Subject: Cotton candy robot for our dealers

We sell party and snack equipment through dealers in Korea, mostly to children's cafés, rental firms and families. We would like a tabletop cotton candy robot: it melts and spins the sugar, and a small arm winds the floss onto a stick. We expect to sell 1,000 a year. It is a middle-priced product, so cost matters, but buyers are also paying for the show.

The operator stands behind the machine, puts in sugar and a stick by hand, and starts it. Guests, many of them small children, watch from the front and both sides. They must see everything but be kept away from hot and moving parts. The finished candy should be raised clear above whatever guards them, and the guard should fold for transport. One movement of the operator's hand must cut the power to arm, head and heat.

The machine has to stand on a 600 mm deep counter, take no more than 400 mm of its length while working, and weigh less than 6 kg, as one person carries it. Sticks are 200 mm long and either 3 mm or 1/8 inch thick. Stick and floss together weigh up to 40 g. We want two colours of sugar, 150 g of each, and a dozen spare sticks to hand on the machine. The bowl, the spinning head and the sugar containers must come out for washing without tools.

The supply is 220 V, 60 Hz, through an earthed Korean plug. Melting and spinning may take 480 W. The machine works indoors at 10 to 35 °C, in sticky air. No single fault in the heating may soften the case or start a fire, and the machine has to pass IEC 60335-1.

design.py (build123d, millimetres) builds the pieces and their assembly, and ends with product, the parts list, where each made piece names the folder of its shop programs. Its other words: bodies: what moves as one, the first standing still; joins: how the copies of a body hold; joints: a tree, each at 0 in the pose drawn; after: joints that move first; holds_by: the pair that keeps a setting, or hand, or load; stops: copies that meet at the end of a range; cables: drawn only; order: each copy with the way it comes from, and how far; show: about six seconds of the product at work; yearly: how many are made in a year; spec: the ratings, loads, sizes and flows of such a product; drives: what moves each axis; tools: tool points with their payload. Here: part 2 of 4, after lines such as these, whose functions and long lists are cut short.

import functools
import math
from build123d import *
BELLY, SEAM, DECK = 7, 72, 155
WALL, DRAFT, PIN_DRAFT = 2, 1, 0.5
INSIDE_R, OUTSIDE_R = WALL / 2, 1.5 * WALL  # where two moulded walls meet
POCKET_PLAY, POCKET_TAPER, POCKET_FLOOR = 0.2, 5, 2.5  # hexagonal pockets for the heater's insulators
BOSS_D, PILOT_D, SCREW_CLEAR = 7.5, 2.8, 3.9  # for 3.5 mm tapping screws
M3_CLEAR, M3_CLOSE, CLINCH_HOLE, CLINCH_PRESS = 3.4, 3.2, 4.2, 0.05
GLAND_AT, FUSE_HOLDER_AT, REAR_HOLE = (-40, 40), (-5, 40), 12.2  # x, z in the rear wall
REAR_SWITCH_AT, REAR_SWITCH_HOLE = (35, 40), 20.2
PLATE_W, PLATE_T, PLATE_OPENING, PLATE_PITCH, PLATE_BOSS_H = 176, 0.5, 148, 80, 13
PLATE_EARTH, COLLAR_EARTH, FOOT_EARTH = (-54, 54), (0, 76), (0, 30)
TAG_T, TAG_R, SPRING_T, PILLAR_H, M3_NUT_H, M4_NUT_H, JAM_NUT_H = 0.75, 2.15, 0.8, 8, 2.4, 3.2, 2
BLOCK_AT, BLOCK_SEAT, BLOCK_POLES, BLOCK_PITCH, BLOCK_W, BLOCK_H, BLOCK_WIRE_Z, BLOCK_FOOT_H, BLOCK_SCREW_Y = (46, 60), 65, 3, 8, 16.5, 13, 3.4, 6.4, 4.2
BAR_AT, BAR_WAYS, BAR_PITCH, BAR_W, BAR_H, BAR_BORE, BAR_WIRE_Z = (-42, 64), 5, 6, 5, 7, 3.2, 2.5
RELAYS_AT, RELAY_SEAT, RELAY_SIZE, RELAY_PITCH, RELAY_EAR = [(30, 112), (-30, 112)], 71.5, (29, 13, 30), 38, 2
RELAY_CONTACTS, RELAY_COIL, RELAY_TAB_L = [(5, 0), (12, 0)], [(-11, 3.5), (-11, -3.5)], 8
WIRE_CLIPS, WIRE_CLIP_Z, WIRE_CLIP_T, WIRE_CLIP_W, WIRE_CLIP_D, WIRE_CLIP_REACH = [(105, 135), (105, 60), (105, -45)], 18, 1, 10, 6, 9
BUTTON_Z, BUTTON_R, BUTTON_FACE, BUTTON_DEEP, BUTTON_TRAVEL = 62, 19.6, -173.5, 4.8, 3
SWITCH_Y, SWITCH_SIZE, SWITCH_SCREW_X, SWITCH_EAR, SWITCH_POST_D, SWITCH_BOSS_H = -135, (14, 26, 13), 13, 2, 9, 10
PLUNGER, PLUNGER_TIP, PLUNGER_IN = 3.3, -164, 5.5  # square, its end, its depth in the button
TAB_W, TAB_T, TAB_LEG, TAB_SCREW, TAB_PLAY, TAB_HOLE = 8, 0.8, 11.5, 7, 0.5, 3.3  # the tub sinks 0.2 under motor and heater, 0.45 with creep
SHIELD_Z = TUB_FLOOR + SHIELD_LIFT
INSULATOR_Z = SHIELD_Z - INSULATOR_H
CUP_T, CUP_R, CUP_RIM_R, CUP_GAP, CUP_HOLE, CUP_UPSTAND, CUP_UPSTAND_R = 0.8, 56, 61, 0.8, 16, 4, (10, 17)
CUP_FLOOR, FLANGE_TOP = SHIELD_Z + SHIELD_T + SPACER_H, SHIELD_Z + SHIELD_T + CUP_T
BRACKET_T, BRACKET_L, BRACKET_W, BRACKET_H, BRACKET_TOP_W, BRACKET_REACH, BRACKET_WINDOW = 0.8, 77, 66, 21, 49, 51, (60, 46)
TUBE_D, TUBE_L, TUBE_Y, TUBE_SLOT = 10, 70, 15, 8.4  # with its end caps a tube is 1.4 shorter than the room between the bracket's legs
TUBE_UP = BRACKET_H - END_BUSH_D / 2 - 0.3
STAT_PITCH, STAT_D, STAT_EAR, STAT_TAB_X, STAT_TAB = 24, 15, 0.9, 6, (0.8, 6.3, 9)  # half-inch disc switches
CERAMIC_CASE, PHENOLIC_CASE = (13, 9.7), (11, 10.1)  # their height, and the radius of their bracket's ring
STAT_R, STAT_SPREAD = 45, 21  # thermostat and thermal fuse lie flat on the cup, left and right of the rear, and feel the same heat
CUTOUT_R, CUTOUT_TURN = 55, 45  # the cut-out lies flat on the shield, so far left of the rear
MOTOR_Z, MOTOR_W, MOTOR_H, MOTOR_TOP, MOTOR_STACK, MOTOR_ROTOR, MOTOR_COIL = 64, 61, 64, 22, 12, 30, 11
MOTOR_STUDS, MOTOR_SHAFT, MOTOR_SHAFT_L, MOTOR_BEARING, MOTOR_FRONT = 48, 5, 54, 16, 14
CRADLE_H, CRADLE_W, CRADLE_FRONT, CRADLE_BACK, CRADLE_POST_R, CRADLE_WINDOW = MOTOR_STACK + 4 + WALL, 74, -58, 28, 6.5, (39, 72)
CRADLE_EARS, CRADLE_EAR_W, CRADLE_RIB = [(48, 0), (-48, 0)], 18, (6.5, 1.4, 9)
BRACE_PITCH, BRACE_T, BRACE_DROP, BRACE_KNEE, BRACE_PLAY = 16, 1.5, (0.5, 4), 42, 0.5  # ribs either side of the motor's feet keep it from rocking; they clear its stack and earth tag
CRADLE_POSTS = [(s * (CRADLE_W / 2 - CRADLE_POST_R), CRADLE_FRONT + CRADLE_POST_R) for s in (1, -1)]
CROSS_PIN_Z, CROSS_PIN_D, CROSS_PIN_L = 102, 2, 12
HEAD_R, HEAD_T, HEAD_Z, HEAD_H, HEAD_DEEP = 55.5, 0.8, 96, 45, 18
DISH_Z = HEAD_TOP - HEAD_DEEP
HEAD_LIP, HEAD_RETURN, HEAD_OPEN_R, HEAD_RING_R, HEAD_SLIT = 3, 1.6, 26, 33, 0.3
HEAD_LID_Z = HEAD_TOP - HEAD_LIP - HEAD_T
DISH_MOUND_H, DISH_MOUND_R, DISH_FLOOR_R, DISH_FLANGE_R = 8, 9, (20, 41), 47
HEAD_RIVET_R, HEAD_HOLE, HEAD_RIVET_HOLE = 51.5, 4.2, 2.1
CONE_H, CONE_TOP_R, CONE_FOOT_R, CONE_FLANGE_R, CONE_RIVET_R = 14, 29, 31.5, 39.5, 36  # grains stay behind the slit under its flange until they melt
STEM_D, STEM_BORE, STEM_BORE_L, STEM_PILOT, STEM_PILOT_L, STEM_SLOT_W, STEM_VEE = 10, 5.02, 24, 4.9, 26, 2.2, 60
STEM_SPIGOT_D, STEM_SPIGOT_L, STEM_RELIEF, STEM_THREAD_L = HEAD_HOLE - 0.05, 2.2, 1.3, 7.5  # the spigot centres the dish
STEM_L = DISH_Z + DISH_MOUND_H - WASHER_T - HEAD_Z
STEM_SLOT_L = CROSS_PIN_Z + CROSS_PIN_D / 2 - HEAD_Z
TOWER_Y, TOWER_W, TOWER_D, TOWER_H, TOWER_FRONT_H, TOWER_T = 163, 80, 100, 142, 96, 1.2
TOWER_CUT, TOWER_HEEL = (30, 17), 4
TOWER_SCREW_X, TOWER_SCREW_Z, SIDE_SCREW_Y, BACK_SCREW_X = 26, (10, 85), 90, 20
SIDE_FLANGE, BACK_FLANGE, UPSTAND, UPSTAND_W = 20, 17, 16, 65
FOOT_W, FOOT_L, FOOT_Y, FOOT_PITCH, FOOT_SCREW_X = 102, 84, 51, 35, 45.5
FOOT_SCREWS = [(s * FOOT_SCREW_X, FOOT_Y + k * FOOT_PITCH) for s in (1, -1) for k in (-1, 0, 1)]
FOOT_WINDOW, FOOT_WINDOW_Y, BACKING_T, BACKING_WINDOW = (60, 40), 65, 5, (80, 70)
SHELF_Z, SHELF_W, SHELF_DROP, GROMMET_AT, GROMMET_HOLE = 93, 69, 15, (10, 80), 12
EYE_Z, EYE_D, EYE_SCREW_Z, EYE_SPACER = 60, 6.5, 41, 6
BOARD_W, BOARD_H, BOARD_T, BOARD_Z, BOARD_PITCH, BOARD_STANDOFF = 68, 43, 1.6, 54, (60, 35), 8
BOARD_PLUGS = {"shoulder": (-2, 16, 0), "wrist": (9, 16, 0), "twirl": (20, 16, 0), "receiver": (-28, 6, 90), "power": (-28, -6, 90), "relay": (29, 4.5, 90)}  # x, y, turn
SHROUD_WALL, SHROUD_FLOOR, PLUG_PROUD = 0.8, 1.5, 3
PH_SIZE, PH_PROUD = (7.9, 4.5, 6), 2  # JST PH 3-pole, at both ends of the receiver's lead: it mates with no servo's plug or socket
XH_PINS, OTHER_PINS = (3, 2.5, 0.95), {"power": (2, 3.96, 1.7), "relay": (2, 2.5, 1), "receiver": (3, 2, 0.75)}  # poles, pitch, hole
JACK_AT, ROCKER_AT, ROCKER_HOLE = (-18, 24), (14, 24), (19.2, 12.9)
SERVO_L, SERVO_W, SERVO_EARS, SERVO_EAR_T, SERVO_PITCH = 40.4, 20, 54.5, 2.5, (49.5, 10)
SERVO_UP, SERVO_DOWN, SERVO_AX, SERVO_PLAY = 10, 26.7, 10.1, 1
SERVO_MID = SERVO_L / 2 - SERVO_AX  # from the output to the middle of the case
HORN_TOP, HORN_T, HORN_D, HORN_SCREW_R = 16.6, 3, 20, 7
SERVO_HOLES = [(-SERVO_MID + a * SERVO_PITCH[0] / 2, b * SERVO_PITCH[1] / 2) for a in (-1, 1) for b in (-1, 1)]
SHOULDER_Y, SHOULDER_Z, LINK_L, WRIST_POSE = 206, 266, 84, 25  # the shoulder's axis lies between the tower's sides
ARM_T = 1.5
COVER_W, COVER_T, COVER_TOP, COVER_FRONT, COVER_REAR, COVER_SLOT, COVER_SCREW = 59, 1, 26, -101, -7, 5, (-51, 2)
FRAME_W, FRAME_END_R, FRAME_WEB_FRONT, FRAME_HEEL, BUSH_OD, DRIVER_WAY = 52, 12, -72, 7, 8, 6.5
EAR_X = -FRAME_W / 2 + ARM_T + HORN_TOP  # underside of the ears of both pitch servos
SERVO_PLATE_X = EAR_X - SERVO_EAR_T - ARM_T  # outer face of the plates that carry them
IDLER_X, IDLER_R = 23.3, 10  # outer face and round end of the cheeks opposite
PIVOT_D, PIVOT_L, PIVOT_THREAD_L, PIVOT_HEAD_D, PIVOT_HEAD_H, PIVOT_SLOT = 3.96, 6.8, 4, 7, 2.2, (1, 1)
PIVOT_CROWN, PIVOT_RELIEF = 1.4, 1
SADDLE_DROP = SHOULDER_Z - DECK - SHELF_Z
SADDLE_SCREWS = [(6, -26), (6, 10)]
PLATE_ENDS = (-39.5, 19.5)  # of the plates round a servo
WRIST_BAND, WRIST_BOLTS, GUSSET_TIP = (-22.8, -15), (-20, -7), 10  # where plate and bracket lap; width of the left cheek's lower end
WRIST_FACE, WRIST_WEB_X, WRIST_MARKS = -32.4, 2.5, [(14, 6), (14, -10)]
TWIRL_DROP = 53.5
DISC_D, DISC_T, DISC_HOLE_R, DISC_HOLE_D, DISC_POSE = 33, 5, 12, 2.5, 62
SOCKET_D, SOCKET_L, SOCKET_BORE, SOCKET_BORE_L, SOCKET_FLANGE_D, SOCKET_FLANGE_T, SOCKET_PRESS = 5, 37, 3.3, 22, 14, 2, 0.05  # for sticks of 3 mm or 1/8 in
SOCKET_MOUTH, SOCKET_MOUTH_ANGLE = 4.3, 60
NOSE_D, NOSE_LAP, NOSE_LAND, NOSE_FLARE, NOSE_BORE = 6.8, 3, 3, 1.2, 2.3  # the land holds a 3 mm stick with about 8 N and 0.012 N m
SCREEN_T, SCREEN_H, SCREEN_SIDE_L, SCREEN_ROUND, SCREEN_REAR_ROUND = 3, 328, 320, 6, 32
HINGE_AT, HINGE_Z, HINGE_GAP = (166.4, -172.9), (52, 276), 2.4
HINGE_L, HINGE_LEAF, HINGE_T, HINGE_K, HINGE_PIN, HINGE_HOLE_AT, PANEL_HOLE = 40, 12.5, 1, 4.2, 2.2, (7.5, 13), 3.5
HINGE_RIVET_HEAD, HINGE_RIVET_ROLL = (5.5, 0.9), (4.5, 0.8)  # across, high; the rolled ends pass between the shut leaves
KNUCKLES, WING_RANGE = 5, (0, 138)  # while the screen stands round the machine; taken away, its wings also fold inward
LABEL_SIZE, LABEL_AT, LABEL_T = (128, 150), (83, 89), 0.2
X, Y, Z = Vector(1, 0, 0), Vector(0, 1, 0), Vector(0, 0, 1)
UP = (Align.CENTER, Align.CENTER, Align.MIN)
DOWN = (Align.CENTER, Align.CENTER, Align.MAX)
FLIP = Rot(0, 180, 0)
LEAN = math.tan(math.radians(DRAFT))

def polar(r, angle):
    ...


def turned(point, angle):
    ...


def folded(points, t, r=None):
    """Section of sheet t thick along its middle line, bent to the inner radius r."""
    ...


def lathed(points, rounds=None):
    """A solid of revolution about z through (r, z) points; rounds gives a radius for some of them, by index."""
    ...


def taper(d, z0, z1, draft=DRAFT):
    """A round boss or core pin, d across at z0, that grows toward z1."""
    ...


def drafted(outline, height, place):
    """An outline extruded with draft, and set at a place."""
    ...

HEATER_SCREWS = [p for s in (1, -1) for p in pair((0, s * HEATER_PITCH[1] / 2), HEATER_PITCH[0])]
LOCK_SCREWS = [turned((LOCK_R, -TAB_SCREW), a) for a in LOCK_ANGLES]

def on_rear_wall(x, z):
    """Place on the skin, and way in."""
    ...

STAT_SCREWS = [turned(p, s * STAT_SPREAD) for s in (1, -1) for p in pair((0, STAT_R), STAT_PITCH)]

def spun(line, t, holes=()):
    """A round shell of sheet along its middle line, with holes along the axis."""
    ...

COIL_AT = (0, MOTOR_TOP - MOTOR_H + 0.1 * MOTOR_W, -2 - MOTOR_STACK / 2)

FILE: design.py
def make_motor_coil():
    with BuildPart() as coil:
        with Locations(COIL_AT):
            Box(0.57 * MOTOR_W, 0.2 * MOTOR_W + 2 * MOTOR_COIL, MOTOR_STACK + 2 * MOTOR_COIL)
            fillet(coil.edges().filter_by(Axis.X), 5)
            Box(MOTOR_W, 0.2 * MOTOR_W, MOTOR_STACK, mode=Mode.SUBTRACT)
            with Locations(*[(x, 0, -MOTOR_STACK / 2 - MOTOR_COIL) for x in (-9, 9)]):
                Box(6.3, 0.8, 8, align=DOWN)  # tabs
    return coil.part


def make_motor_rotor():
    with BuildPart() as rotor:
        with Locations((0, 0, COIL_AT[2])):
            Cylinder(MOTOR_ROTOR / 2 - 0.3, MOTOR_STACK + 3)
        with Locations((0, 0, MOTOR_SHAFT_L)):
            Cylinder(MOTOR_SHAFT / 2 - 0.005, MOTOR_SHAFT_L + MOTOR_STACK + MOTOR_FRONT + 4, align=DOWN)
        chamfer(rotor.faces().sort_by(Axis.Z)[-1].edges(), 0.6)
        with Locations((0, 0, CROSS_PIN_Z - MOTOR_Z)):
            Cylinder(CROSS_PIN_D / 2 - 0.01, CROSS_PIN_L, rotation=(0, 90, 0), mode=Mode.SUBTRACT)
    return rotor.part


def cradle_form(inset):
    """The cradle as a solid, inset from its skin; its rim lies on z = 0."""
    with BuildSketch() as rim:
        with Locations((0, (CRADLE_FRONT + CRADLE_BACK) / 2)):
            RectangleRounded(CRADLE_W + 1 - 2 * inset, CRADLE_BACK - CRADLE_FRONT + 1 - 2 * inset, CRADLE_POST_R + 0.5 - inset)
    with BuildPart() as form:
        add(drafted(rim.sketch, CRADLE_H - inset, FLIP))
        if inset:
            with Locations(*CRADLE_POSTS):
                add(taper(2 * (CRADLE_POST_R - WALL + inset), 0, -CRADLE_H), mode=Mode.SUBTRACT)
            fillet(form.edges().filter_by(GeomType.PARABOLA), 1.5 * INSIDE_R)
        fillet(form.faces().sort_by(Axis.Z)[0].edges(), OUTSIDE_R - inset)
    return form.part


def brace(outline, root, tip):
    """A rib across the cradle, from its outline in x and z: it has its full thickness at the height root, and thins toward tip."""
    thin = BRACE_T / 2 - abs(tip - root) * math.tan(math.radians(PIN_DRAFT))
    with BuildPart() as rib:
        with BuildSketch(Plane.XZ):
            Polygon(*outline, align=None)
            mirror(about=Plane.YZ)
        extrude(amount=BRACE_T, both=True)
        with BuildSketch(Plane.YZ):
            Polygon((-BRACE_T / 2, root), (BRACE_T / 2, root), (thin, tip), (-thin, tip), align=None)
        extrude(amount=CRADLE_W, both=True, mode=Mode.INTERSECT)
    return rib.part


def make_cradle():
    floor, window, ear, wall, stack = WALL - CRADLE_H, CRADLE_WINDOW[0] / 2, CRADLE_EARS[0][0], (CRADLE_W - WALL) / 2, MOTOR_W / 2 + BRACE_PLAY
    heel, knee = (-CRADLE_H - drop for drop in BRACE_DROP)
    under_stack = -2 - MOTOR_STACK - BRACE_PLAY
    with BuildPart() as cradle:
        add(cradle_form(0))
        with BuildSketch():
            SlotCenterToCenter(2 * CRADLE_EARS[0][0], CRADLE_EAR_W)
        extrude(amount=-WALL)
        with BuildPart():  # a rib under each ear
            reach, t, h = CRADLE_RIB
            with BuildSketch(mode=Mode.PRIVATE) as rib:
                Rectangle(CRADLE_W + 4 * reach, t)
            add(drafted(rib.sketch, h, Pos(0, 0, -WALL) * FLIP))
            add(lathed([(0, -WALL), (CRADLE_W / 2 + reach, -WALL), (CRADLE_W / 2, -WALL - h), (0, -WALL - h)]), mode=Mode.INTERSECT)
        with GridLocations(0, BRACE_PITCH, 1, 2):  # braces outside, from the ears round under the floor
            add(brace([(0, -WALL), (0, heel), (window, heel), (BRACE_KNEE, knee), (ear, -WALL)], -WALL, knee))
        add(cradle_form(WALL), mode=Mode.SUBTRACT)
        with GridLocations(0, BRACE_PITCH, 1, 2):  # and inside, under the stack and up the walls
            add(brace([(0, floor), (wall, floor), (wall, 0), (stack + LEAN * CRADLE_H, 0), (stack, under_stack), (0, under_stack)], floor, 0))
        with Locations(*CRADLE_POSTS):
            add(taper(2 * (CRADLE_POST_R - WALL), -WALL, -CRADLE_H), mode=Mode.SUBTRACT)
        with BuildSketch():
            with Locations(*CRADLE_EARS, *CRADLE_POSTS):
                Circle(SCREW_CLEAR / 2)
            with Locations((0, CRADLE_FRONT + 4)):  # window for the coil and the rear bearing
                RectangleRounded(*CRADLE_WINDOW, 4, align=(Align.CENTER, Align.MIN))
            with GridLocations(MOTOR_STUDS, 0, 2, 1):
                Circle(2.2)
        extrude(amount=knee, mode=Mode.SUBTRACT)
    return cradle.part


DISH_TOP = HEAD_LID_Z - HEAD_SLIT - DISH_Z
DISH_LINE = [(HEAD_HOLE / 2, DISH_MOUND_H + HEAD_T / 2), (DISH_MOUND_R, DISH_MOUND_H + HEAD_T / 2), *[(r, HEAD_T / 2) for r in DISH_FLOOR_R], (DISH_FLANGE_R, DISH_TOP - HEAD_T / 2), (HEAD_R, DISH_TOP - HEAD_T / 2)]
LIP_TOP = HEAD_LIP + HEAD_T / 2
HEAD_LID_LINE = [(HEAD_OPEN_R, LIP_TOP - HEAD_RETURN), (HEAD_OPEN_R + 1.2, LIP_TOP - HEAD_RETURN), (HEAD_OPEN_R + 3, LIP_TOP), (HEAD_RING_R, LIP_TOP), (HEAD_RING_R + 5, HEAD_T / 2), (HEAD_R - 0.5, HEAD_T / 2)]
CONE_LINE = [(HEAD_OPEN_R, HEAD_T / 2), (CONE_TOP_R, HEAD_T / 2), (CONE_FOOT_R, CONE_H - HEAD_T / 2), (CONE_FLANGE_R, CONE_H - HEAD_T / 2)]
HEAD_RIVETS = [polar(HEAD_RIVET_R, a) for a in (0, 120, 240)]
CONE_RIVETS = [polar(CONE_RIVET_R, a) for a in (90, 210, 330)]
DISH_HOLES = [(p, HEAD_RIVET_HOLE) for p in HEAD_RIVETS + CONE_RIVETS]


def make_dish():
    return spun(DISH_LINE, HEAD_T, DISH_HOLES)


def make_head_lid():
    return spun(HEAD_LID_LINE, HEAD_T, [(p, HEAD_RIVET_HOLE) for p in HEAD_RIVETS])


def make_head_cone():
    """Its narrow end lies on z = 0; it is fitted upside down, and riveted to the dish by its flange."""
    return spun(CONE_LINE, HEAD_T, [(p, HEAD_RIVET_HOLE) for p in CONE_RIVETS])


STEM_THREAD_Z = STEM_L + STEM_SPIGOT_L + STEM_RELIEF
STEM_LINE = [(STEM_D / 2 - 0.3, 0), (STEM_D / 2, 0.3), (STEM_D / 2, STEM_L - 0.3), (STEM_D / 2 - 0.3, STEM_L), (STEM_SPIGOT_D / 2, STEM_L), (STEM_SPIGOT_D / 2, STEM_L + STEM_SPIGOT_L),
             (1.5, STEM_L + STEM_SPIGOT_L), (1.5, STEM_THREAD_Z), (2, STEM_THREAD_Z), (2, STEM_L + STEM_THREAD_L - 0.5), (1.5, STEM_L + STEM_THREAD_L)]
STEM_VEE_W = STEM_D * math.sin(math.radians(45))  # the lead-ins of the crossed slots meet in four points
STEM_VEE_L = STEM_VEE_W / 2 / math.tan(math.radians(STEM_VEE / 2))


def drill_point(d):
    return d / 2 / math.tan(math.radians(70))


def make_stem():
    """However it is set down, the cross pin slides into one of its slots."""
    bore, pilot = STEM_BORE / 2, STEM_PILOT / 2
    with BuildPart() as stem:
        add(lathed([(0, STEM_PILOT_L + drill_point(STEM_PILOT)), (pilot, STEM_PILOT_L), (pilot, STEM_BORE_L), (bore, STEM_BORE_L), (bore, 0.5), (bore + 0.5, 0), *STEM_LINE, (0, STEM_L + STEM_THREAD_L)]))
        for plane in (Plane.XZ, Plane.YZ):
            with BuildSketch(plane):
                Polygon((-STEM_VEE_W / 2, 0), (STEM_VEE_W / 2, 0), (0, STEM_VEE_L), align=None)
                Rectangle(STEM_SLOT_W, STEM_SLOT_L, align=(Align.CENTER, Align.MIN))
            extrude(amount=STEM_D, both=True, mode=Mode.SUBTRACT)
    return stem.part


# ---------------------------------------------------------------- mains parts

def make_switch_body():
    """Latching push switch; the plunger's line is y."""
    w, length, h = SWITCH_SIZE
    with BuildPart() as body:
        Box(w, length, h)
        with BuildSketch(Plane.XY.offset(-h / 2)):
            SlotCenterToCenter(2 * SWITCH_SCREW_X, 8)
            with GridLocations(2 * SWITCH_SCREW_X, 0, 2, 1):
                Circle(M3_CLOSE / 2, mode=Mode.SUBTRACT)
        extrude(amount=SWITCH_EAR)
        with Locations((4, length / 2 + 4, 0), (-4, length / 2 + 4, 0)):
            Box(0.8, 8, 4.8)  # tabs
        with Locations((0, -length / 2, 0)):
            Box(5.2, 2 * (5 + BUTTON_TRAVEL), 5.2, mode=Mode.SUBTRACT)
    return body.part


def make_switch_plunger():
    tip, inner = PLUNGER_TIP - SWITCH_Y, 5 - SWITCH_SIZE[1] / 2
    with BuildPart() as plunger:
        with BuildSketch(Plane.XZ.offset(-inner)):
            Rectangle(5, 5)
        extrude(amount=inner - tip - PLUNGER_IN)
        with BuildSketch(Plane.XZ.offset(-tip)):
            Rectangle(PLUNGER, PLUNGER)
        extrude(amount=-PLUNGER_IN)
    return plunger.part


def make_relay():
    """Its ears lie on z = 0, its tabs point up."""
    with BuildPart() as relay:
        Box(*RELAY_SIZE, align=UP)
        with BuildSketch():
            SlotCenterToCenter(RELAY_PITCH, 7)
            with GridLocations(RELAY_PITCH, 0, 2, 1):
                Circle(M3_CLEAR / 2, mode=Mode.SUBTRACT)
        extrude(amount=RELAY_EAR)
        for places, width in ((RELAY_CONTACTS, 4.8), (RELAY_COIL, 2.8)):
            with Locations(*[(x, y, RELAY_SIZE[2]) for x, y in places]):
                Box(0.5, width, RELAY_TAB_L, align=UP)
    return relay.part


def make_terminal_tubes():
    """Brass tubes with their two screws each; the row runs along x, wires enter along y."""
    with BuildPart() as tubes:
        with GridLocations(BLOCK_PITCH, 0, BLOCK_POLES, 1):
            with Locations((0, 0, BLOCK_WIRE_Z)):
                Cylinder(2.2, BLOCK_W - 4, rotation=(90, 0, 0))
                with Locations((0, BLOCK_SCREW_Y), (0, -BLOCK_SCREW_Y)):
                    Cylinder(1.75, BLOCK_H - BLOCK_WIRE_Z - 1.5, align=UP)
                Cylinder(1.4, BLOCK_W, rotation=(90, 0, 0), mode=Mode.SUBTRACT)
    return tubes.part


def make_terminal_strip():
    with BuildPart() as housing:
        Box(BLOCK_POLES * BLOCK_PITCH - 3, 5, 2.5, align=UP)
        with GridLocations(BLOCK_PITCH, 0, BLOCK_POLES, 1):
            Box(BLOCK_PITCH - 1, BLOCK_W, BLOCK_FOOT_H, align=UP)
            with Locations((0, BLOCK_SCREW_Y), (0, -BLOCK_SCREW_Y)):
                Cylinder(3.05, BLOCK_H, align=UP)
            with Locations((0, 0, BLOCK_WIRE_Z)):
                Cylinder(2.2, BLOCK_W, rotation=(90, 0, 0), mode=Mode.SUBTRACT)
                with Locations((0, BLOCK_SCREW_Y), (0, -BLOCK_SCREW_Y)):
                    Cylinder(1.8, BLOCK_H, align=UP, mode=Mode.SUBTRACT)
        with GridLocations(BLOCK_PITCH, 0, BLOCK_POLES - 1, 1):
            Cylinder(1.35, BLOCK_H, align=UP, mode=Mode.SUBTRACT)
    return housing.part


def make_earth_bar():
    """Its seat lies on z = 0 and its row runs along x; each way takes one wire along y, under a screw of its own."""
    with BuildPart() as bar:
        Box((BAR_WAYS + 2) * BAR_PITCH, BAR_W, BAR_H, align=UP)
        with GridLocations(BAR_PITCH, 0, BAR_WAYS, 1):
            add(lathed([(0, BAR_H), (1.5, BAR_H), (1.5, BAR_H + 1), (2.4, BAR_H + 1), (2.4, BAR_H + 3), (0, BAR_H + 3)]))
            with Locations((0, 0, BAR_H + 3)):
                Box(0.8, BAR_W, 0.9, align=DOWN, mode=Mode.SUBTRACT)
            with Locations((0, 0, BAR_WIRE_Z)):
                Cylinder(BAR_BORE / 2, BAR_W, rotation=(90, 0, 0), mode=Mode.SUBTRACT)
        with GridLocations((BAR_WAYS + 1) * BAR_PITCH, 0, 2, 1):
            Cylinder(1.2, BAR_H, align=UP, mode=Mode.SUBTRACT)
    return bar.part


def make_wire_clip():
    """Its leg lies on z = 0 with the screw at the origin; the loop runs along x."""
    t, r = WIRE_CLIP_T, WIRE_CLIP_D / 2
    with BuildPart() as clip:
        with BuildSketch(Plane.YZ):
            with Locations((-WIRE_CLIP_REACH, r + t)):
                Circle(r + t)
            with Locations((-WIRE_CLIP_REACH, 0)):
                Rectangle(WIRE_CLIP_REACH + 4, 2 * t, align=(Align.MIN, Align.MIN))
            with Locations((-WIRE_CLIP_REACH, r + t)):
                Circle(r, mode=Mode.SUBTRACT)
        extrude(amount=WIRE_CLIP_W / 2, both=True)
        Cylinder(M3_CLEAR / 2, 4 * t, mode=Mode.SUBTRACT)
    return clip.part


def ring_tag(stud):
    """The ring lies on z = 0, the wire leaves along x."""
    with BuildPart() as tag:
        with BuildSketch():
            Circle(0.95 * stud)
            Rectangle(6, 2.8, align=(Align.MIN, Align.CENTER))
            Circle(stud / 2 + 0.1, mode=Mode.SUBTRACT)
        extrude(amount=TAG_T)
        with BuildSketch(Plane.YZ.offset(5)):
            with Locations((0, TAG_R)):
                Circle(TAG_R)
        extrude(amount=10)
    return tag.part


def make_gland():
    with BuildPart() as gland:
        add(lathed([(3.4, -8), (6, -8), (6, 5.5), (8.35, 5.5), (8.35, 22), (3.4, 22)], {4: 4}))
        with BuildSketch():
            RegularPolygon(7.5, 6, major_radius=False)
            Circle(3.4, mode=Mode.SUBTRACT)
        extrude(amount=3.5)
    return gland.part


def make_fuse_holder():
    """For a 5 x 20 fuse, changed from outside; its flange lies on z = 0."""
    with BuildPart() as holder:
        add(lathed([(0, -30), (4.5, -30), (4.5, -12), (6, -12), (6, 0), (7.5, 0), (7.5, 2), (5.5, 2), (5.5, 6), (0, 6)], {8: 1}))
        with Locations((0, 0, -30), (0, 4.5, -21)):
            Box(4.8, 0.8, 7, align=DOWN)  # tabs
        with Locations((0, 0, 6)):
            Box(12, 1.2, 1.5, align=DOWN, mode=Mode.SUBTRACT)
    return holder.part


def make_rear_switch():
    """Round rocker switch; its flange lies on z = 0."""
    with BuildPart() as switch:
        add(lathed([(0, -12), (9.8, -12), (9.8, 0), (11.5, 0), (11.5, 2), (0, 2)], {4: 1}))
        with BuildSketch(Plane.XZ):
            Polygon((-7.8, 2), (8.3, 2), (8.3, 5), (0, 3.2), (-7.8, 3), align=None)
        extrude(amount=5, both=True)
        with BuildSketch(Plane.XZ):  # snap legs
            Polygon((-10.4, -WALL - 0.1), (-9.5, -6), (9.5, -6), (10.4, -WALL - 0.1), align=None)
        extrude(amount=2, both=True)
        with Locations((4, 0, -12), (-4, 0, -12)):
            Box(0.8, 4.8, 6, align=DOWN)  # tabs
    return switch.part


def make_plug():
    """KS C 8305, 4.8 mm pins 19 apart, toward -z; its earth contacts are left out"""
    with BuildPart() as plug:
        add(lathed([(0, 0), (18.4, 0), (18.4, 17.5), (19.75, 17.5), (19.75, 21.5), (8, 38), (6.4, 38), (4.6, 62), (0, 62)]))
        with GridLocations(19, 0, 2, 1):
            Cylinder(2.4, 19, align=DOWN)
        fillet(plug.edges().group_by(Axis.Z)[0], 1.7)
    return plug.part


# ---------------------------------------------------------------- tower

def punched(plane, places, d):
    """Tool for holes square to a plane, through the sheet that lies there."""
    with BuildPart() as tool:
        with Locations(plane):
            with Locations(*places):
                Cylinder(d / 2, 7)
    return tool.part


def across(y):
    """The plane at y, with x and z as its axes."""
    return Plane.XZ.offset(-y)


FRONT_SCREWS = [(s * TOWER_SCREW_X, z) for z in TOWER_SCREW_Z for s in (1, -1)]
BACK_SCREWS = [(s * BACK_SCREW_X, z) for z in TOWER_SCREW_Z for s in (1, -1)]
SIDE_SCREWS = [(SIDE_SCREW_Y, z) for z in TOWER_SCREW_Z]
BOARD_SCREWS = [(a * BOARD_PITCH[0] / 2, b * BOARD_PITCH[1] / 2) for a in (1, -1) for b in (1, -1)]
INNER_FRONT, INNER_BACK = 2.5 * TOWER_T, TOWER_D - 1.5 * TOWER_T  # middle of the flanges of foot and shelf


def make_tower_foot():
    t = TOWER_T
    with BuildPart() as foot:
        extrude(Plane.YZ * folded([(INNER_FRONT, UPSTAND), (INNER_FRONT, t / 2), (INNER_BACK, t / 2), (INNER_BACK, UPSTAND)], t), amount=UPSTAND_W / 2, both=True)
        fillet(foot.edges().filter_by(Axis.Y).group_by(Axis.Z)[-1], 2)
        with BuildSketch():
            with Locations((0, FOOT_Y)):
                RectangleRounded(FOOT_W, FOOT_L, 3)
        extrude(amount=t)
        with BuildSketch():
            with Locations(*FOOT_SCREWS, FOOT_EARTH):
                Circle(M3_CLEAR / 2)
            with Locations((0, FOOT_WINDOW_Y)):
                RectangleRounded(*FOOT_WINDOW, 6)
        extrude(amount=t, mode=Mode.SUBTRACT)
        add(punched(across(INNER_FRONT), FRONT_SCREWS[:2], CLINCH_HOLE), mode=Mode.SUBTRACT)
        add(punched(across(INNER_BACK), BACK_SCREWS[:2], CLINCH_HOLE), mode=Mode.SUBTRACT)
    return foot.part


def make_backing_plate():
    with BuildPart() as plate:
        with BuildSketch():
            RectangleRounded(FOOT_W, FOOT_L, 4)
            RectangleRounded(*BACKING_WINDOW, 6, mode=Mode.SUBTRACT)
            with Locations(*[(x, y - FOOT_Y) for x, y in FOOT_SCREWS]):
                Circle(1.5, mode=Mode.SUBTRACT)  # M3
        extrude(amount=BACKING_T)
    return plate.part


def make_right_side():
    t, x = TOWER_T, (TOWER_W - TOWER_T) / 2
    front = 3 * t
    with BuildPart() as side:
        extrude(Pos(0, 0, t) * folded([(TOWER_W / 2 - SIDE_FLANGE, 1.5 * t), (x, 1.5 * t), (x, TOWER_D / 2)], t), amount=TOWER_FRONT_H - t, dir=(0, 0, 1))
        with BuildSketch(Plane.YZ.offset(x)) as outline:
            Polygon((front, t), (TOWER_D, t), (TOWER_D, TOWER_H), (TOWER_CUT[0], TOWER_H), (front, TOWER_H - TOWER_CUT[1]), align=None)
            fillet(outline.vertices().filter_by(lambda v: v.Y > TOWER_FRONT_H), 2)
            fillet(outline.vertices().group_by(Axis.Y)[0].sort_by(Axis.X)[-1], TOWER_HEEL)
            with Locations(*SIDE_SCREWS):
                Circle(M3_CLEAR / 2, mode=Mode.SUBTRACT)
        extrude(amount=t / 2, both=True)
        add(punched(across(t), FRONT_SCREWS[::2], M3_CLEAR), mode=Mode.SUBTRACT)
    return side.part


def make_left_side():
    with BuildPart() as side:
        mirror(make_right_side(), about=Plane.YZ)
    return side.part


def make_tower_front():
    """Drawn flat: x across, y up."""
    with BuildPart() as front:
        with BuildSketch():
            with Locations((0, TOWER_T)):
                RectangleRounded(TOWER_W - 2, TOWER_FRONT_H - TOWER_T, 1, align=(Align.CENTER, Align.MIN))
            with Locations(*FRONT_SCREWS, (0, EYE_SCREW_Z)):
                Circle(M3_CLEAR / 2, mode=Mode.SUBTRACT)
            with Locations((0, EYE_Z)):
                Circle(EYE_D / 2, mode=Mode.SUBTRACT)
        extrude(amount=TOWER_T)
    return front.part


def make_tower_back():
    t = TOWER_T
    x, y = TOWER_W / 2 - 1.5 * t, TOWER_D - t / 2
    with BuildPart() as back:
        extrude(Pos(0, 0, t) * folded([(-x, TOWER_D - BACK_FLANGE), (-x, y), (x, y), (x, TOWER_D - BACK_FLANGE)], t), amount=TOWER_FRONT_H - t, dir=(0, 0, 1))
        for s in (1, -1):
            add(punched(Plane.YZ.offset(s * x), SIDE_SCREWS, CLINCH_HOLE), mode=Mode.SUBTRACT)
        with BuildSketch(across(y)):
            with Locations(*BACK_SCREWS):
                Circle(M3_CLEAR / 2)
            with Locations(*[(a, BOARD_Z + b) for a, b in BOARD_SCREWS]):
                Circle(CLINCH_HOLE / 2)
            with Locations(JACK_AT):
                Circle(4.1)  # 5.5 x 2.1 socket, M8 x 1
            with Locations(ROCKER_AT):
                Rectangle(*ROCKER_HOLE)  # 21 x 15 rocker switch
        extrude(amount=t, both=True, mode=Mode.SUBTRACT)
    return back.part


SHELF_SCREWS = [(x, SHOULDER_Y - TOWER_Y + y) for x, y in SADDLE_SCREWS]


def make_shelf():
    top, low = SHELF_Z - TOWER_T / 2, SHELF_Z - SHELF_DROP
    with BuildPart() as shelf:
        extrude(Plane.YZ * folded([(INNER_FRONT, low), (INNER_FRONT, top), (INNER_BACK, top), (INNER_BACK, low)], TOWER_T), amount=SHELF_W / 2, both=True)
        fillet(shelf.edges().filter_by(Axis.Y).group_by(Axis.Z)[0], 2)
        add(punched(across(INNER_FRONT), FRONT_SCREWS[2:], CLINCH_HOLE), mode=Mode.SUBTRACT)
        add(punched(across(INNER_BACK), BACK_SCREWS[2:], CLINCH_HOLE), mode=Mode.SUBTRACT)
        add(punched(Plane.XY.offset(top), SHELF_SCREWS, CLINCH_HOLE), mode=Mode.SUBTRACT)
        add(punched(Plane.XY.offset(top), [GROMMET_AT], GROMMET_HOLE), mode=Mode.SUBTRACT)
    return shelf.part


def make_board():
    with BuildPart() as board:
        with BuildSketch():
            Rectangle(BOARD_W, BOARD_H)
            with Locations(*BOARD_SCREWS):
                Circle(M3_CLOSE / 2, mode=Mode.SUBTRACT)
            for name, (x, y, turn) in BOARD_PLUGS.items():
                poles, pitch, d = OTHER_PINS.get(name, XH_PINS)
                with Locations(Pos(x, y) * Rot(0, 0, turn)):
                    with GridLocations(pitch, 0, poles, 1):
                        Circle(d / 2, mode=Mode.SUBTRACT)
        extrude(amount=BOARD_T)
    return board.part


def make_receiver():
    """Infrared receiver module; its face lies on z = 0, its screw at the origin, its eye up along y."""
    eye = EYE_Z - EYE_SCREW_Z
    with BuildPart() as module:
        with BuildSketch():
            with Locations((0, -12)):
                RectangleRounded(15, eye + 17, 1, align=(Align.CENTER, Align.MIN))
            Circle(M3_CLOSE / 2, mode=Mode.SUBTRACT)
        extrude(amount=-BOARD_T)
        with Locations((0, eye)):
            Box(7, 7.5, 4.5, align=UP)
            add(lathed([(0, 0), (2.8, 0), (2.8, EYE_SPACER + 0.8), (0, EYE_SPACER + 0.8)], {2: 2}))
        with Locations((0, -8.5, -BOARD_T)):
            Box(*PH_SIZE, align=DOWN)  # JST PH socket
    return module.part


def keyed_plug(size, proud=PLUG_PROUD):
    """A crimp housing as it sits in its socket, with the rib that keys it."""
    length, width, height = size
    with BuildPart() as plug:
        with BuildSketch(Plane.XY.offset(SHROUD_FLOOR)):
            Rectangle(length - 2 * SHROUD_WALL, width - 2 * SHROUD_WALL)
            Rectangle(2, width / 2, align=(Align.CENTER, Align.MIN))
        extrude(amount=height - SHROUD_FLOOR + proud)
    return plug.part


def keyed_socket(size):
    with BuildPart() as socket:
        Box(*size, align=UP)
        add(keyed_plug(size), mode=Mode.SUBTRACT)
    return socket.part

def make_jack():
    return lathed([(0, -13), (3.25, -13), (3.25, -8), (4, -8), (4, 0), (5, 0), (5, 2), (2.9, 2), (2.9, -7), (1, -7), (1, 0), (0, 0)])


def make_rocker():
    with BuildPart() as rocker:
        Box(21, 15, 2, align=UP)
        Box(19, 12.7, 11, align=DOWN)
        with BuildSketch(Plane.XZ):
            Polygon((-7.8, 2), (8.3, 2), (8.3, 5), (0, 3.2), (-7.8, 3), align=None)
        extrude(amount=5, both=True)
        with BuildSketch(Plane.XZ):  # snap legs
            Polygon((-10, -TOWER_T - 0.1), (-9.5, -6), (9.5, -6), (10, -TOWER_T - 0.1), align=None)
        extrude(amount=3, both=True)
        with Locations((3.5, 0, -11), (-3.5, 0, -11)):
            Box(0.8, 4.8, 6, align=DOWN)
    return rocker.part


def grommet(hole, rim, t):
    """The sheet, t thick, lies under z = 0; rim is the wall of the ring, and the reach and height of its lips."""
    r = hole / 2
    return lathed([(r - rim, rim), (r + rim, rim), (r + rim, 0), (r, 0), (r, -t), (r + rim, -t), (r + rim, -t - rim), (r - rim, -t - rim)], {1: 0.4 * rim, 6: 0.4 * rim})


# ---------------------------------------------------------------- arm

def make_servo_case():
    """The ears' underside lies on z = 0, the output's axis is z, the long end is at -x."""
    with BuildPart() as case:
        with BuildSketch(Plane.XY.offset(-SERVO_DOWN)):
            with Locations((-SERVO_MID, 0)):
                RectangleRounded(SERVO_L, SERVO_W, 1)
        extrude(amount=SERVO_UP + SERVO_DOWN)
        for z in (5, -18):  # seams between lid, middle and floor
            with BuildSketch(Plane.XY.offset(z)):
                with Locations((-SERVO_MID, 0)):
                    Rectangle(SERVO_L + 1, SERVO_W + 1)
                    RectangleRounded(SERVO_L - 0.5, SERVO_W - 0.5, 0.8, mode=Mode.SUBTRACT)
            extrude(amount=0.25, mode=Mode.SUBTRACT)
        with BuildSketch():
            with Locations((-SERVO_MID, 0)):
                RectangleRounded(SERVO_EARS, SERVO_W, 1.6)
            with Locations(*SERVO_HOLES):
                Circle(2.2, mode=Mode.SUBTRACT)
        extrude(amount=SERVO_EAR_T)
        with BuildSketch(Plane.XY.offset(SERVO_UP)):
            Circle(6.5)
            with Locations((-8, 0)):
                Circle(5)
        extrude(amount=1.6)
        with Locations((0, 0, SERVO_UP - 4)):
            Cylinder(3, 6, align=UP, mode=Mode.SUBTRACT)
    return case.part


def servo_output(horn_d, holes):
    """Spline with its round aluminium horn, tapped M3."""
    hub, under = SERVO_UP + 2, HORN_TOP - HORN_T
    with BuildPart() as output:
        add(lathed([(0, SERVO_UP - 3.9), (2.95, SERVO_UP - 3.9), (2.95, hub), (4.2, hub), (4.2, under), (horn_d / 2, under), (horn_d / 2, HORN_TOP), (2.8, HORN_TOP), (2.8, HORN_TOP - 0.4), (0, HORN_TOP - 0.4)]))
        with Locations(*holes):
            Cylinder(1.5, 2 * HORN_TOP, mode=Mode.SUBTRACT)
    return output.part


HORN_SCREWS = [polar(HORN_SCREW_R, a) for a in (0, 90, 180, 270)]
DISC_SCREWS = [polar(DISC_HOLE_R, a) for a in (0, 180)]
DISC_HOLES = [polar(DISC_HOLE_R, a) for a in (45, 90, 135, 225, 270, 315)]


def make_pitch_output():
    return servo_output(HORN_D, HORN_SCREWS)


def make_twirl_output():
    return servo_output(DISC_D - 1, DISC_SCREWS)


def servo_plate(low):
    """Outline in y and z of a plate that takes a pitch servo from above."""
    with BuildSketch() as plate:
        Polygon((PLATE_ENDS[0], low), (PLATE_ENDS[1], low), (PLATE_ENDS[1], SERVO_W / 2), (PLATE_ENDS[0], SERVO_W / 2), align=None)
        fillet(plate.vertices().group_by(Axis.Y)[-1], 2)
        with Locations((-SERVO_MID, 0)):
            Rectangle(SERVO_L + SERVO_PLAY, SERVO_W + SERVO_PLAY, mode=Mode.SUBTRACT)
        with Locations(*SERVO_HOLES):
            Circle(M3_CLOSE / 2, mode=Mode.SUBTRACT)
    return plate.sketch


def make_saddle():
    """Carries the shoulder servo on the left and its pivot on the right."""
    t, low = ARM_T, -SADDLE_DROP
    left, right, root = SERVO_PLATE_X + t / 2, IDLER_X - t / 2, -SADDLE_DROP + 2 * ARM_T
    with BuildPart() as saddle:
        extrude(across(PLATE_ENDS[0]) * folded([(left, root + 2), (left, low + t / 2), (right, low + t / 2), (right, root + 2)], t), amount=PLATE_ENDS[1] - PLATE_ENDS[0], dir=(0, 1, 0))
        extrude(Plane.YZ.offset(left) * servo_plate(root), amount=t / 2, both=True)
        with BuildSketch(Plane.YZ.offset(right)) as cheek:
            Polygon((PLATE_ENDS[0], root), (PLATE_ENDS[1], root), (PLATE_ENDS[1], IDLER_R), (PLATE_ENDS[0], IDLER_R), align=None)
            fillet(cheek.vertices().group_by(Axis.Y)[-1], IDLER_R)
            Circle(CLINCH_HOLE / 2, mode=Mode.SUBTRACT)
        extrude(amount=t / 2, both=True)
        add(punched(Plane.XY.offset(low), SADDLE_SCREWS, M3_CLEAR), mode=Mode.SUBTRACT)
    return saddle.part


LINK_AXES = [(0, 0), (-LINK_L, 0)]
WRIST_EARS = [Vector(*turned(p, -WRIST_POSE)) + LINK_AXES[1] for p in SERVO_HOLES[2:]]  # the wrist servo's rear screws


def make_link_frame():
    t, x, top = ARM_T, (FRAME_W - ARM_T) / 2, COVER_TOP - COVER_T - ARM_T / 2
    root = top - 4
    with BuildPart() as frame:
        extrude(across(FRAME_WEB_FRONT) * folded([(-x, 0), (-x, top), (x, top), (x, 0)], t), amount=COVER_REAR - FRAME_WEB_FRONT, dir=(0, 1, 0))
        with BuildSketch(Plane.YZ.offset(x), Plane.YZ.offset(-x)) as cheek:
            with Locations((-LINK_L / 2, 0)):
                SlotCenterToCenter(LINK_L, 2 * FRAME_END_R)
            Polygon((-LINK_L - 5, 8), (0, 0), polar(FRAME_END_R, 15), (FRAME_HEEL, root), (FRAME_WEB_FRONT, root), align=None)
            fillet(cheek.vertices().sort_by_distance((FRAME_HEEL, root))[0], 1.5)
        extrude(amount=t / 2, both=True)
        add(punched(Plane.YZ.offset(x), LINK_AXES, BUSH_OD), mode=Mode.SUBTRACT)
        add(punched(Plane.YZ.offset(-x), [(a + y, z) for a, _ in LINK_AXES for y, z in HORN_SCREWS], M3_CLOSE), mode=Mode.SUBTRACT)
        add(punched(Plane.YZ.offset(-x), LINK_AXES, 6), mode=Mode.SUBTRACT)  # way to the horn's own screw
        add(punched(Plane.YZ.offset(-x), SERVO_HOLES[:2], DRIVER_WAY), mode=Mode.SUBTRACT)  # ways to the servos' ear screws
        with BuildSketch(Plane.YZ.offset(-x)):
            SlotCenterPoint(*WRIST_EARS, DRIVER_WAY)
        extrude(amount=t, both=True, mode=Mode.SUBTRACT)
        for s in (1, -1):
            add(punched(Plane.YZ.offset(s * x), [COVER_SCREW], CLINCH_HOLE), mode=Mode.SUBTRACT)
    return frame.part


def make_link_cover():
    x, top = (COVER_W - COVER_T) / 2, COVER_TOP - COVER_T / 2
    with BuildPart() as cover:
        extrude(across(COVER_FRONT) * folded([(-x, -FRAME_END_R), (-x, top), (x, top), (x, -FRAME_END_R)], COVER_T, 2), amount=COVER_REAR - COVER_FRONT, dir=(0, 1, 0))
        fillet(cover.edges().filter_by(Axis.X).group_by(Axis.Z)[0], 2)
        with BuildSketch(Plane.YZ.offset(x)):  # drops over the wrist's pivot
            with Locations((-LINK_L, -FRAME_END_R)):
                SlotCenterToCenter(2 * FRAME_END_R, COVER_SLOT, rotation=90)
        extrude(amount=COVER_T, both=True, mode=Mode.SUBTRACT)
        for s in (1, -1):
            add(punched(Plane.YZ.offset(s * x), [COVER_SCREW], M3_CLEAR), mode=Mode.SUBTRACT)
    return cover.part


BAND_BOLTS = [(y, sum(WRIST_BAND) / 2) for y in WRIST_BOLTS]
TWIRL_HOLES = [(b, -TWIRL_DROP - a) for a, b in SERVO_HOLES]


def make_wrist_plate():
    """Drawn flat: x along the wrist, y up."""
    with BuildPart() as plate:
        with BuildSketch() as outline:
            add(servo_plate(WRIST_BAND[0]))
            with Locations((WRIST_FACE + 2 * ARM_T + 0.5, WRIST_BAND[1] + 0.5)):  # clears the bracket's bend
                Rectangle(20, 20, align=(Align.MAX, Align.MAX), mode=Mode.SUBTRACT)
            fillet(outline.vertices().group_by(Axis.Y)[0].sort_by(Axis.X)[-1], 10)
            with Locations(*BAND_BOLTS):
                Circle(M3_CLOSE / 2, mode=Mode.SUBTRACT)
        extrude(amount=ARM_T)
    return plate.part


def make_wrist_bracket():
    """Its face carries the twirl servo, its right cheek the wrist's pivot. The left cheek takes the wrist's torque from the wrist plate, and joins the face above and below that servo."""
    t, face = ARM_T, WRIST_FACE + ARM_T / 2
    left, right = SERVO_PLATE_X - t / 2, IDLER_X - t / 2
    (low, high), inner_left, inner_right = WRIST_BAND, left + 1.5 * t, right - 1.5 * t
    window, root, rear = -TWIRL_DROP + SERVO_MID, face + 1.5 * t, WRIST_BOLTS[1] + 5
    end = window - SERVO_EARS / 2 - 1.5
    with BuildPart() as bracket:
        extrude(Pos(0, 0, -IDLER_R) * folded([(right, IDLER_R), (right, face), (10, face)], t), amount=2 * IDLER_R, dir=(0, 0, 1))
        fillet(bracket.edges().filter_by(Axis.X).group_by(Axis.Y)[-1], IDLER_R - 1)
        extrude(Pos(0, 0, end) * folded([(left, root + 2), (left, face), (0, face)], t), amount=high - end, dir=(0, 0, 1))
        with BuildSketch(Plane.YZ.offset(left)) as cheek:
            Polygon((root, high), (root, end), (WRIST_FACE + GUSSET_TIP, end), (rear, low), (rear, high), align=None)
            fillet(cheek.vertices().filter_by(lambda v: v.X > root + 1), 2.5)
        extrude(amount=t / 2, both=True)
        with BuildSketch(across(face)) as web:
            Polygon((inner_right, IDLER_R), (WRIST_WEB_X, IDLER_R), (WRIST_WEB_X, high), (inner_left, high), (inner_left, end), (15, end), (15, low), (inner_right, high), align=None)
            fillet(web.vertices().sort_by_distance((15, end))[0], 2)
        extrude(amount=t / 2, both=True)
        with BuildSketch(across(root + 0.5)):  # the servo's window runs out through the bend
            with Locations(((SERVO_W + SERVO_PLAY) / 2, window)):
                Rectangle(2 * SERVO_W, SERVO_L + SERVO_PLAY, align=(Align.MAX, Align.CENTER))
        extrude(amount=3 * t, mode=Mode.SUBTRACT)
        add(punched(across(face), TWIRL_HOLES, M3_CLOSE), mode=Mode.SUBTRACT)
        add(punched(across(face), WRIST_MARKS, 2), mode=Mode.SUBTRACT)
        add(punched(Plane.YZ.offset(left), BAND_BOLTS, M3_CLOSE), mode=Mode.SUBTRACT)
        add(punched(Plane.YZ.offset(right), [(0, 0)], CLINCH_HOLE), mode=Mode.SUBTRACT)
    return bracket.part


def make_pivot_bush():
    return lathed([(2, -1.8), (2.2, -2), (BUSH_OD / 2 - 0.2, -2), (BUSH_OD / 2 + 0.015, -1.8), (BUSH_OD / 2 + 0.015, 0), (6, 0), (6, 2), (2.2, 2), (2, 1.8)])


PIVOT_LINE = [(1.15, -PIVOT_THREAD_L), (1.5, 0.35 - PIVOT_THREAD_L), (1.5, -PIVOT_RELIEF), (1.15, -PIVOT_RELIEF), (1.15, 0), (PIVOT_D / 2, 0), (PIVOT_D / 2, PIVOT_L),
              (PIVOT_HEAD_D / 2, PIVOT_L), (PIVOT_HEAD_D / 2, PIVOT_L + PIVOT_HEAD_H)]


def make_pivot_screw():
    """Its shoulder seats on z = 0."""
    top = PIVOT_L + PIVOT_HEAD_H
    with BuildPart() as screw:
        add(lathed([(0, -PIVOT_THREAD_L), *PIVOT_LINE, (0, top)], {len(PIVOT_LINE): PIVOT_CROWN}))
        with Locations((0, 0, top)):
            Box(2 * PIVOT_HEAD_D, *PIVOT_SLOT, align=DOWN, mode=Mode.SUBTRACT)
    return screw.part


def make_holder_disc():
    bore, seat, r = (SOCKET_D - SOCKET_PRESS) / 2, SOCKET_FLANGE_D / 2 + 0.25, DISC_D / 2
    with BuildPart() as disc:
        add(lathed([(seat, 0), (r, 0), (r, DISC_T - 0.4), (r - 0.4, DISC_T), (bore, DISC_T), (bore, SOCKET_FLANGE_T), (seat, SOCKET_FLANGE_T)]))
        for places, d in ((DISC_SCREWS, M3_CLOSE), (DISC_HOLES, DISC_HOLE_D)):
            with Locations(*places):
                Cylinder(d / 2, DISC_T, align=UP, mode=Mode.SUBTRACT)
    return disc.part


SOCKET_LINE = [(SOCKET_FLANGE_D / 2, 0), (SOCKET_FLANGE_D / 2, SOCKET_FLANGE_T), (SOCKET_D / 2, SOCKET_FLANGE_T), (SOCKET_D / 2, SOCKET_L - 0.15), (SOCKET_D / 2 - 0.15, SOCKET_L)]
SOCKET_MOUTH_SLOPE = math.tan(math.radians(SOCKET_MOUTH_ANGLE / 2))


def make_stick_socket():
    floor, throat = SOCKET_L - SOCKET_BORE_L, SOCKET_L - (SOCKET_MOUTH - SOCKET_BORE) / 2 / SOCKET_MOUTH_SLOPE
    return lathed([(0, 0), *SOCKET_LINE, (SOCKET_MOUTH / 2, SOCKET_L), (SOCKET_BORE / 2, throat), (SOCKET_BORE / 2, floor), (0, floor - drill_point(SOCKET_BORE))])


def make_grip_nose():
    """The socket's end lies on z = 0; the land behind the flared lip squeezes the stick."""
    r, seat, bore, tip = NOSE_D / 2, SOCKET_D / 2 + 0.025, NOSE_BORE / 2, NOSE_LAND + NOSE_FLARE
    return lathed([(seat, -NOSE_LAP), (r, -NOSE_LAP), (r - 0.1, tip), (bore + 0.9, tip), (bore, NOSE_LAND), (bore, 0), (seat, 0)], {2: 0.6})


# ---------------------------------------------------------------- screen

HINGE_RIVETS = [(HINGE_HOLE_AT[0], z + s * HINGE_HOLE_AT[1]) for z in HINGE_Z for s in (1, -1)]


def make_screen_front():
    """Drawn flat: x across, y up."""
    with BuildPart() as panel:
        with BuildSketch() as outline:
            Rectangle(2 * (HINGE_AT[0] - HINGE_GAP), SCREEN_H, align=(Align.CENTER, Align.MIN))
            fillet(outline.vertices().group_by(Axis.Y)[-1], SCREEN_ROUND)
            with Locations(*[(s * (HINGE_AT[0] - x), z) for x, z in HINGE_RIVETS for s in (1, -1)]):
                Circle(PANEL_HOLE / 2, mode=Mode.SUBTRACT)
        extrude(amount=SCREEN_T)
    return panel.part


def make_screen_side():
    """Drawn flat: x from the hinges' pins to the rear, y up."""
    with BuildPart() as panel:
        with BuildSketch() as outline:
            with Locations((HINGE_GAP, 0)):
                Rectangle(SCREEN_SIDE_L, SCREEN_H, align=(Align.MIN, Align.MIN))
            front, rear = outline.vertices().group_by(Axis.Y)[-1].sort_by(Axis.X)
            fillet(front, SCREEN_ROUND)
            fillet(outline.vertices().sort_by_distance(rear)[0], SCREEN_REAR_ROUND)
            with Locations(*HINGE_RIVETS):
                Circle(PANEL_HOLE / 2, mode=Mode.SUBTRACT)
        extrude(amount=SCREEN_T)
    return panel.part


def make_label():
    with BuildPart() as label:
        with BuildSketch():
            RectangleRounded(*LABEL_SIZE, 1)
        extrude(amount=LABEL_T)
    return label.part


def hinge_leaf(knuckles):
    """A leaf along -x with its back toward -y; the pin is z."""
    r, pitch = HINGE_K / 2, HINGE_L / KNUCKLES
    with BuildPart() as leaf:
        with Locations((-HINGE_LEAF, -r)):
            Box(HINGE_LEAF - r - 0.2, HINGE_T, HINGE_L, align=(Align.MIN, Align.MIN, Align.CENTER))
        for k in knuckles:
            with Locations((0, 0, k * pitch)):
                Cylinder(r, pitch - 0.15 * (k % 2))
            with Locations((0, -r, k * pitch)):
                Box(r + 0.2, HINGE_T, pitch - 0.15 * (k % 2), align=(Align.MAX, Align.MIN, Align.CENTER))
        add(punched(Plane.XZ, [(-HINGE_HOLE_AT[0], s * HINGE_HOLE_AT[1]) for s in (1, -1)], M3_CLOSE), mode=Mode.SUBTRACT)
    return leaf.part


def make_fixed_leaf():
    with BuildPart() as leaf:
        add(hinge_leaf((-2, 0, 2)))
        Cylinder(HINGE_PIN / 2, HINGE_L)
    return leaf.part


def make_moving_leaf():
    with BuildPart() as leaf:
        add(hinge_leaf((-1, 1)))
        Cylinder(HINGE_PIN / 2 + 0.03, HINGE_L, mode=Mode.SUBTRACT)
    return leaf.part


# ---------------------------------------------------------------- standard parts

def screw(d, length, head_d, head_h, tip, recess="cross"):
    with BuildPart() as part:
        add(lathed([(0, -length), (tip[0] / 2, -length), (d / 2, tip[1] - length), (d / 2, 0), (head_d / 2, 0), (head_d / 2, head_h), (0, head_h)], {5: 0.7 * head_h}))
        with BuildSketch(Plane.XY.offset(head_h)):
            if recess == "cross":
                Rectangle(d, d / 4)
                Rectangle(d / 4, d)
            else:
                RegularPolygon(d / 3, 6, major_radius=False)
        extrude(amount=-head_h / 2, mode=Mode.SUBTRACT)
    return part.part


def m3_screw(length):
    return screw(3, length, 5.6, 2.4, (2.3, 0.35))


def tapping_screw(d, length):
    return screw(d, length, round(1.89 * d, 1), round(0.83 * d, 1), (0.2 * d, 0.8 * d))


def nut(d, flats, h, dome=0):
    corner = flats / math.sqrt(3)
    with BuildPart() as part:
        with BuildSketch():
            RegularPolygon(corner, 6)
        extrude(amount=h)
        add(lathed([(0, 0), (flats / 2, 0), (corner + 0.1, 0.07 * flats), (corner + 0.1, h - 0.07 * flats), (flats / 2, h), (0, h)]), mode=Mode.INTERSECT)
        if dome:
            add(lathed([(0, h), (0.47 * flats, h), (0.47 * flats, dome), (0, dome)], {2: 0.45 * flats}))
        Cylinder(d / 2, 0.6 * dome or h, align=UP, mode=Mode.SUBTRACT)
    return part.part


def make_lock_nut():
    with BuildPart() as part:
        add(nut(3, 5.5, M3_NUT_H))
        add(lathed([(1.5, M3_NUT_H), (2.6, M3_NUT_H), (2.2, 4), (1.5, 4)]))
    return part.part


def sleeve(bore, d, h):
    return lathed([(bore / 2, 0), (d / 2, 0), (d / 2, h), (bore / 2, h)])


def make_clinch_nut():
    return lathed([(1.5, -0.9), (CLINCH_HOLE / 2, -0.9), (CLINCH_HOLE / 2, 0), (3.15, 0), (3.15, 1.5), (1.5, 1.5)])


def rubber_foot(d, h):
    return lathed([(0, -h), (0.42 * d, -h), (d / 2, 0), (0, 0)])


def rivet(d, grip):
    """A round-head rivet, as set."""
    r, head, h = d / 2, 0.875 * d, 0.6 * d
    ball = (head**2 + h**2) / 2 / h
    with BuildPart() as part:
        with Locations((0, 0, h - ball)):
            Sphere(ball)
        split(bisect_by=Plane.XY)
        mirror(about=Plane.XY.offset(-grip / 2))
        Cylinder(r, grip, align=DOWN)
    return part.part


def make_hinge_rivet():
    """Semi-tubular, as set: its oval head lies on the panel at z = 0, its rolled end on the leaf."""
    (head, h), (roll, roll_h), grip, r, bore = HINGE_RIVET_HEAD, HINGE_RIVET_ROLL, SCREEN_T + HINGE_T, 1.5, 1.05
    with BuildPart() as part:
        with BuildSketch(Plane.XZ) as half:
            with BuildLine():
                Polyline((0, h), (0, 0.5 - grip), (bore, 0.1 - grip), (bore, -grip - roll_h), (roll / 2, -grip - roll_h), (roll / 2, -grip), (r, -grip), (r, 0), (head / 2, 0), (head / 2, h / 4))
                TangentArc((0, h), (head / 2, h / 4), tangent=(1, 0))
            make_face()
            fillet(half.vertices().group_by(Axis.Y)[0], 0.5)
        revolve(axis=Axis.Z)
    return part.part


def make_cross_pin():
    return lathed([(0, 0), (0.8, 0), (CROSS_PIN_D / 2, 0.2), (CROSS_PIN_D / 2, CROSS_PIN_L - 0.2), (0.8, CROSS_PIN_L), (0, CROSS_PIN_L)])


# ---------------------------------------------------------------- places

def at(x, y, z, way=Z):
    """A place whose z points the given way."""
    return Plane((x, y, z), z_dir=way).location


TOWER = Pos(0, TOWER_Y, DECK)
LINK = Pos(0, SHOULDER_Y, SHOULDER_Z)
FOREARM = LINK * Pos(0, -LINK_L, 0)
WRIST = FOREARM * Rot(-WRIST_POSE, 0, 0)
PITCH_SERVO = Plane((EAR_X, 0, 0), x_dir=Y, z_dir=-X).location
TWIRL_SERVO = WRIST * Plane((0, WRIST_FACE, -TWIRL_DROP), x_dir=-Z, z_dir=-Y).location
TWIRL_OUT = TWIRL_SERVO * Rot(0, 0, 90 + DISC_POSE)
TWIRL_BOLTS = [TWIRL_SERVO * (Pos(x, y, SERVO_EAR_T) if x < 0 else at(x, y, -ARM_T, -Z)) for x, y in SERVO_HOLES]  # the pair behind the horn goes in from the rear
HOLDER = TWIRL_OUT * Pos(0, 0, HORN_TOP)
HEATER = Pos(0, 0, CUP_FLOOR)
MOTOR = Pos(0, 0, MOTOR_Z)
SWITCH = Pos(0, SWITCH_Y, BUTTON_Z)
BOARD = TOWER * Plane((0, TOWER_D - BOARD_STANDOFF, BOARD_Z), x_dir=X, z_dir=-Y).location
SOCKETS = {name: BOARD * Pos(x, y, BOARD_T) * Rot(0, 0, turn) for name, (x, y, turn) in BOARD_PLUGS.items()}
RECEIVER = TOWER * Plane((0, TOWER_T + EYE_SPACER, EYE_SCREW_Z), x_dir=X, z_dir=-Y).location
JACK = TOWER * at(JACK_AT[0], TOWER_D, JACK_AT[1], Y)
ROCKER = TOWER * Plane((ROCKER_AT[0], TOWER_D, ROCKER_AT[1]), x_dir=X, z_dir=Y).location
GLAND, FUSE_HOLDER, REAR_SWITCH = (Plane(start, x_dir=X, z_dir=-way).location for start, way in (on_rear_wall(*GLAND_AT), on_rear_wall(*FUSE_HOLDER_AT), on_rear_wall(*REAR_SWITCH_AT)))
TUBE_ENDS = [HEATER * at(s * TUBE_L / 2, y, CUP_T + TUBE_UP, X * s) for y in (TUBE_Y, -TUBE_Y) for s in (1, -1)]
EARTH_STUDS = [Pos(*PLATE_EARTH, BELLY), TOWER * Pos(*FOOT_EARTH) * FLIP]  # sheet below z = 0
EARTH_SHEETS = [PLATE_T, TOWER_T]
COLLAR_STUD = Pos(*COLLAR_EARTH, SHIELD_Z) * FLIP * Rot(0, 0, 60)  # a pillar in place of the first nut brings its tag under the tub
EARTH_TAGS = [*[stud * Pos(0, 0, M3_NUT_H) for stud in EARTH_STUDS], COLLAR_STUD * Pos(0, 0, PILLAR_H)]
MOTOR_EARTH = MOTOR * Plane((-MOTOR_STUDS / 2, 0, -CRADLE_H - JAM_NUT_H), x_dir=Y, z_dir=-Z).location
THERMOSTAT, THERMAL_FUSE = (HEATER * Rot(0, 0, s * STAT_SPREAD) * Pos(0, STAT_R) * FLIP for s in (1, -1))
CUTOUT = Rot(0, 0, CUTOUT_TURN) * Pos(0, CUTOUT_R, SHIELD_Z) * FLIP
GRILLE = HEATER * Pos(0, 0, CUP_T + BRACKET_H)
RECEPTACLES = [switch * Pos(s * STAT_TAB_X, 0, case[0] + STAT_TAB[2])  # in the order of the current
               for switch, case in ((THERMAL_FUSE, CERAMIC_CASE), (THERMOSTAT, CERAMIC_CASE), (CUTOUT, PHENOLIC_CASE)) for s in (-1, 1)]
HEATER_HEADS = [HEATER * Pos(x, y, CUP_T + BRACKET_T) for x, y in HEATER_SCREWS]
HOT_NUTS = [at(x, y, CUP_FLOOR - STAT_EAR, -Z) for x, y in STAT_SCREWS]  # seats of their spring washers
COLLAR_HEADS = [Pos(x, y, FLANGE_TOP + TAB_T) for x, y in LOCK_SCREWS]
INSULATOR_HEADS = [at(x, y, INSULATOR_Z - POCKET_FLOOR, -Z) for x, y in LOCK_SCREWS]
BLOCK, BAR = Pos(*BLOCK_AT, BLOCK_SEAT) * FLIP, Pos(*BAR_AT, BLOCK_SEAT) * FLIP
RELAYS = [Pos(*RELAYS_AT[0], RELAY_SEAT) * Rot(180, 0, 0), Pos(*RELAYS_AT[1], RELAY_SEAT) * FLIP]  # with their coils' tabs toward each other
CLIPS = [Pos(x, y, WIRE_CLIP_Z) * Rot(0, 0, -90) for x, y in WIRE_CLIPS]
PLUG = at(-150, 345, 19.75, X)
HINGES = [Pos(s * HINGE_AT[0], HINGE_AT[1], z) * Rot(0, 90 - 90 * s, 0) for s in (1, -1) for z in HINGE_Z]
SWUNG = Rot(0, 0, -90) * Rot(180, 0, 0)  # the moving leaf, square to the fixed one
SIDE_X = HINGE_AT[0] + HINGE_K / 2
LEAF_RIVETS = [at(-HINGE_HOLE_AT[0], -HINGE_K / 2 - SCREEN_T, s * HINGE_HOLE_AT[1], -Y) for s in (1, -1)]
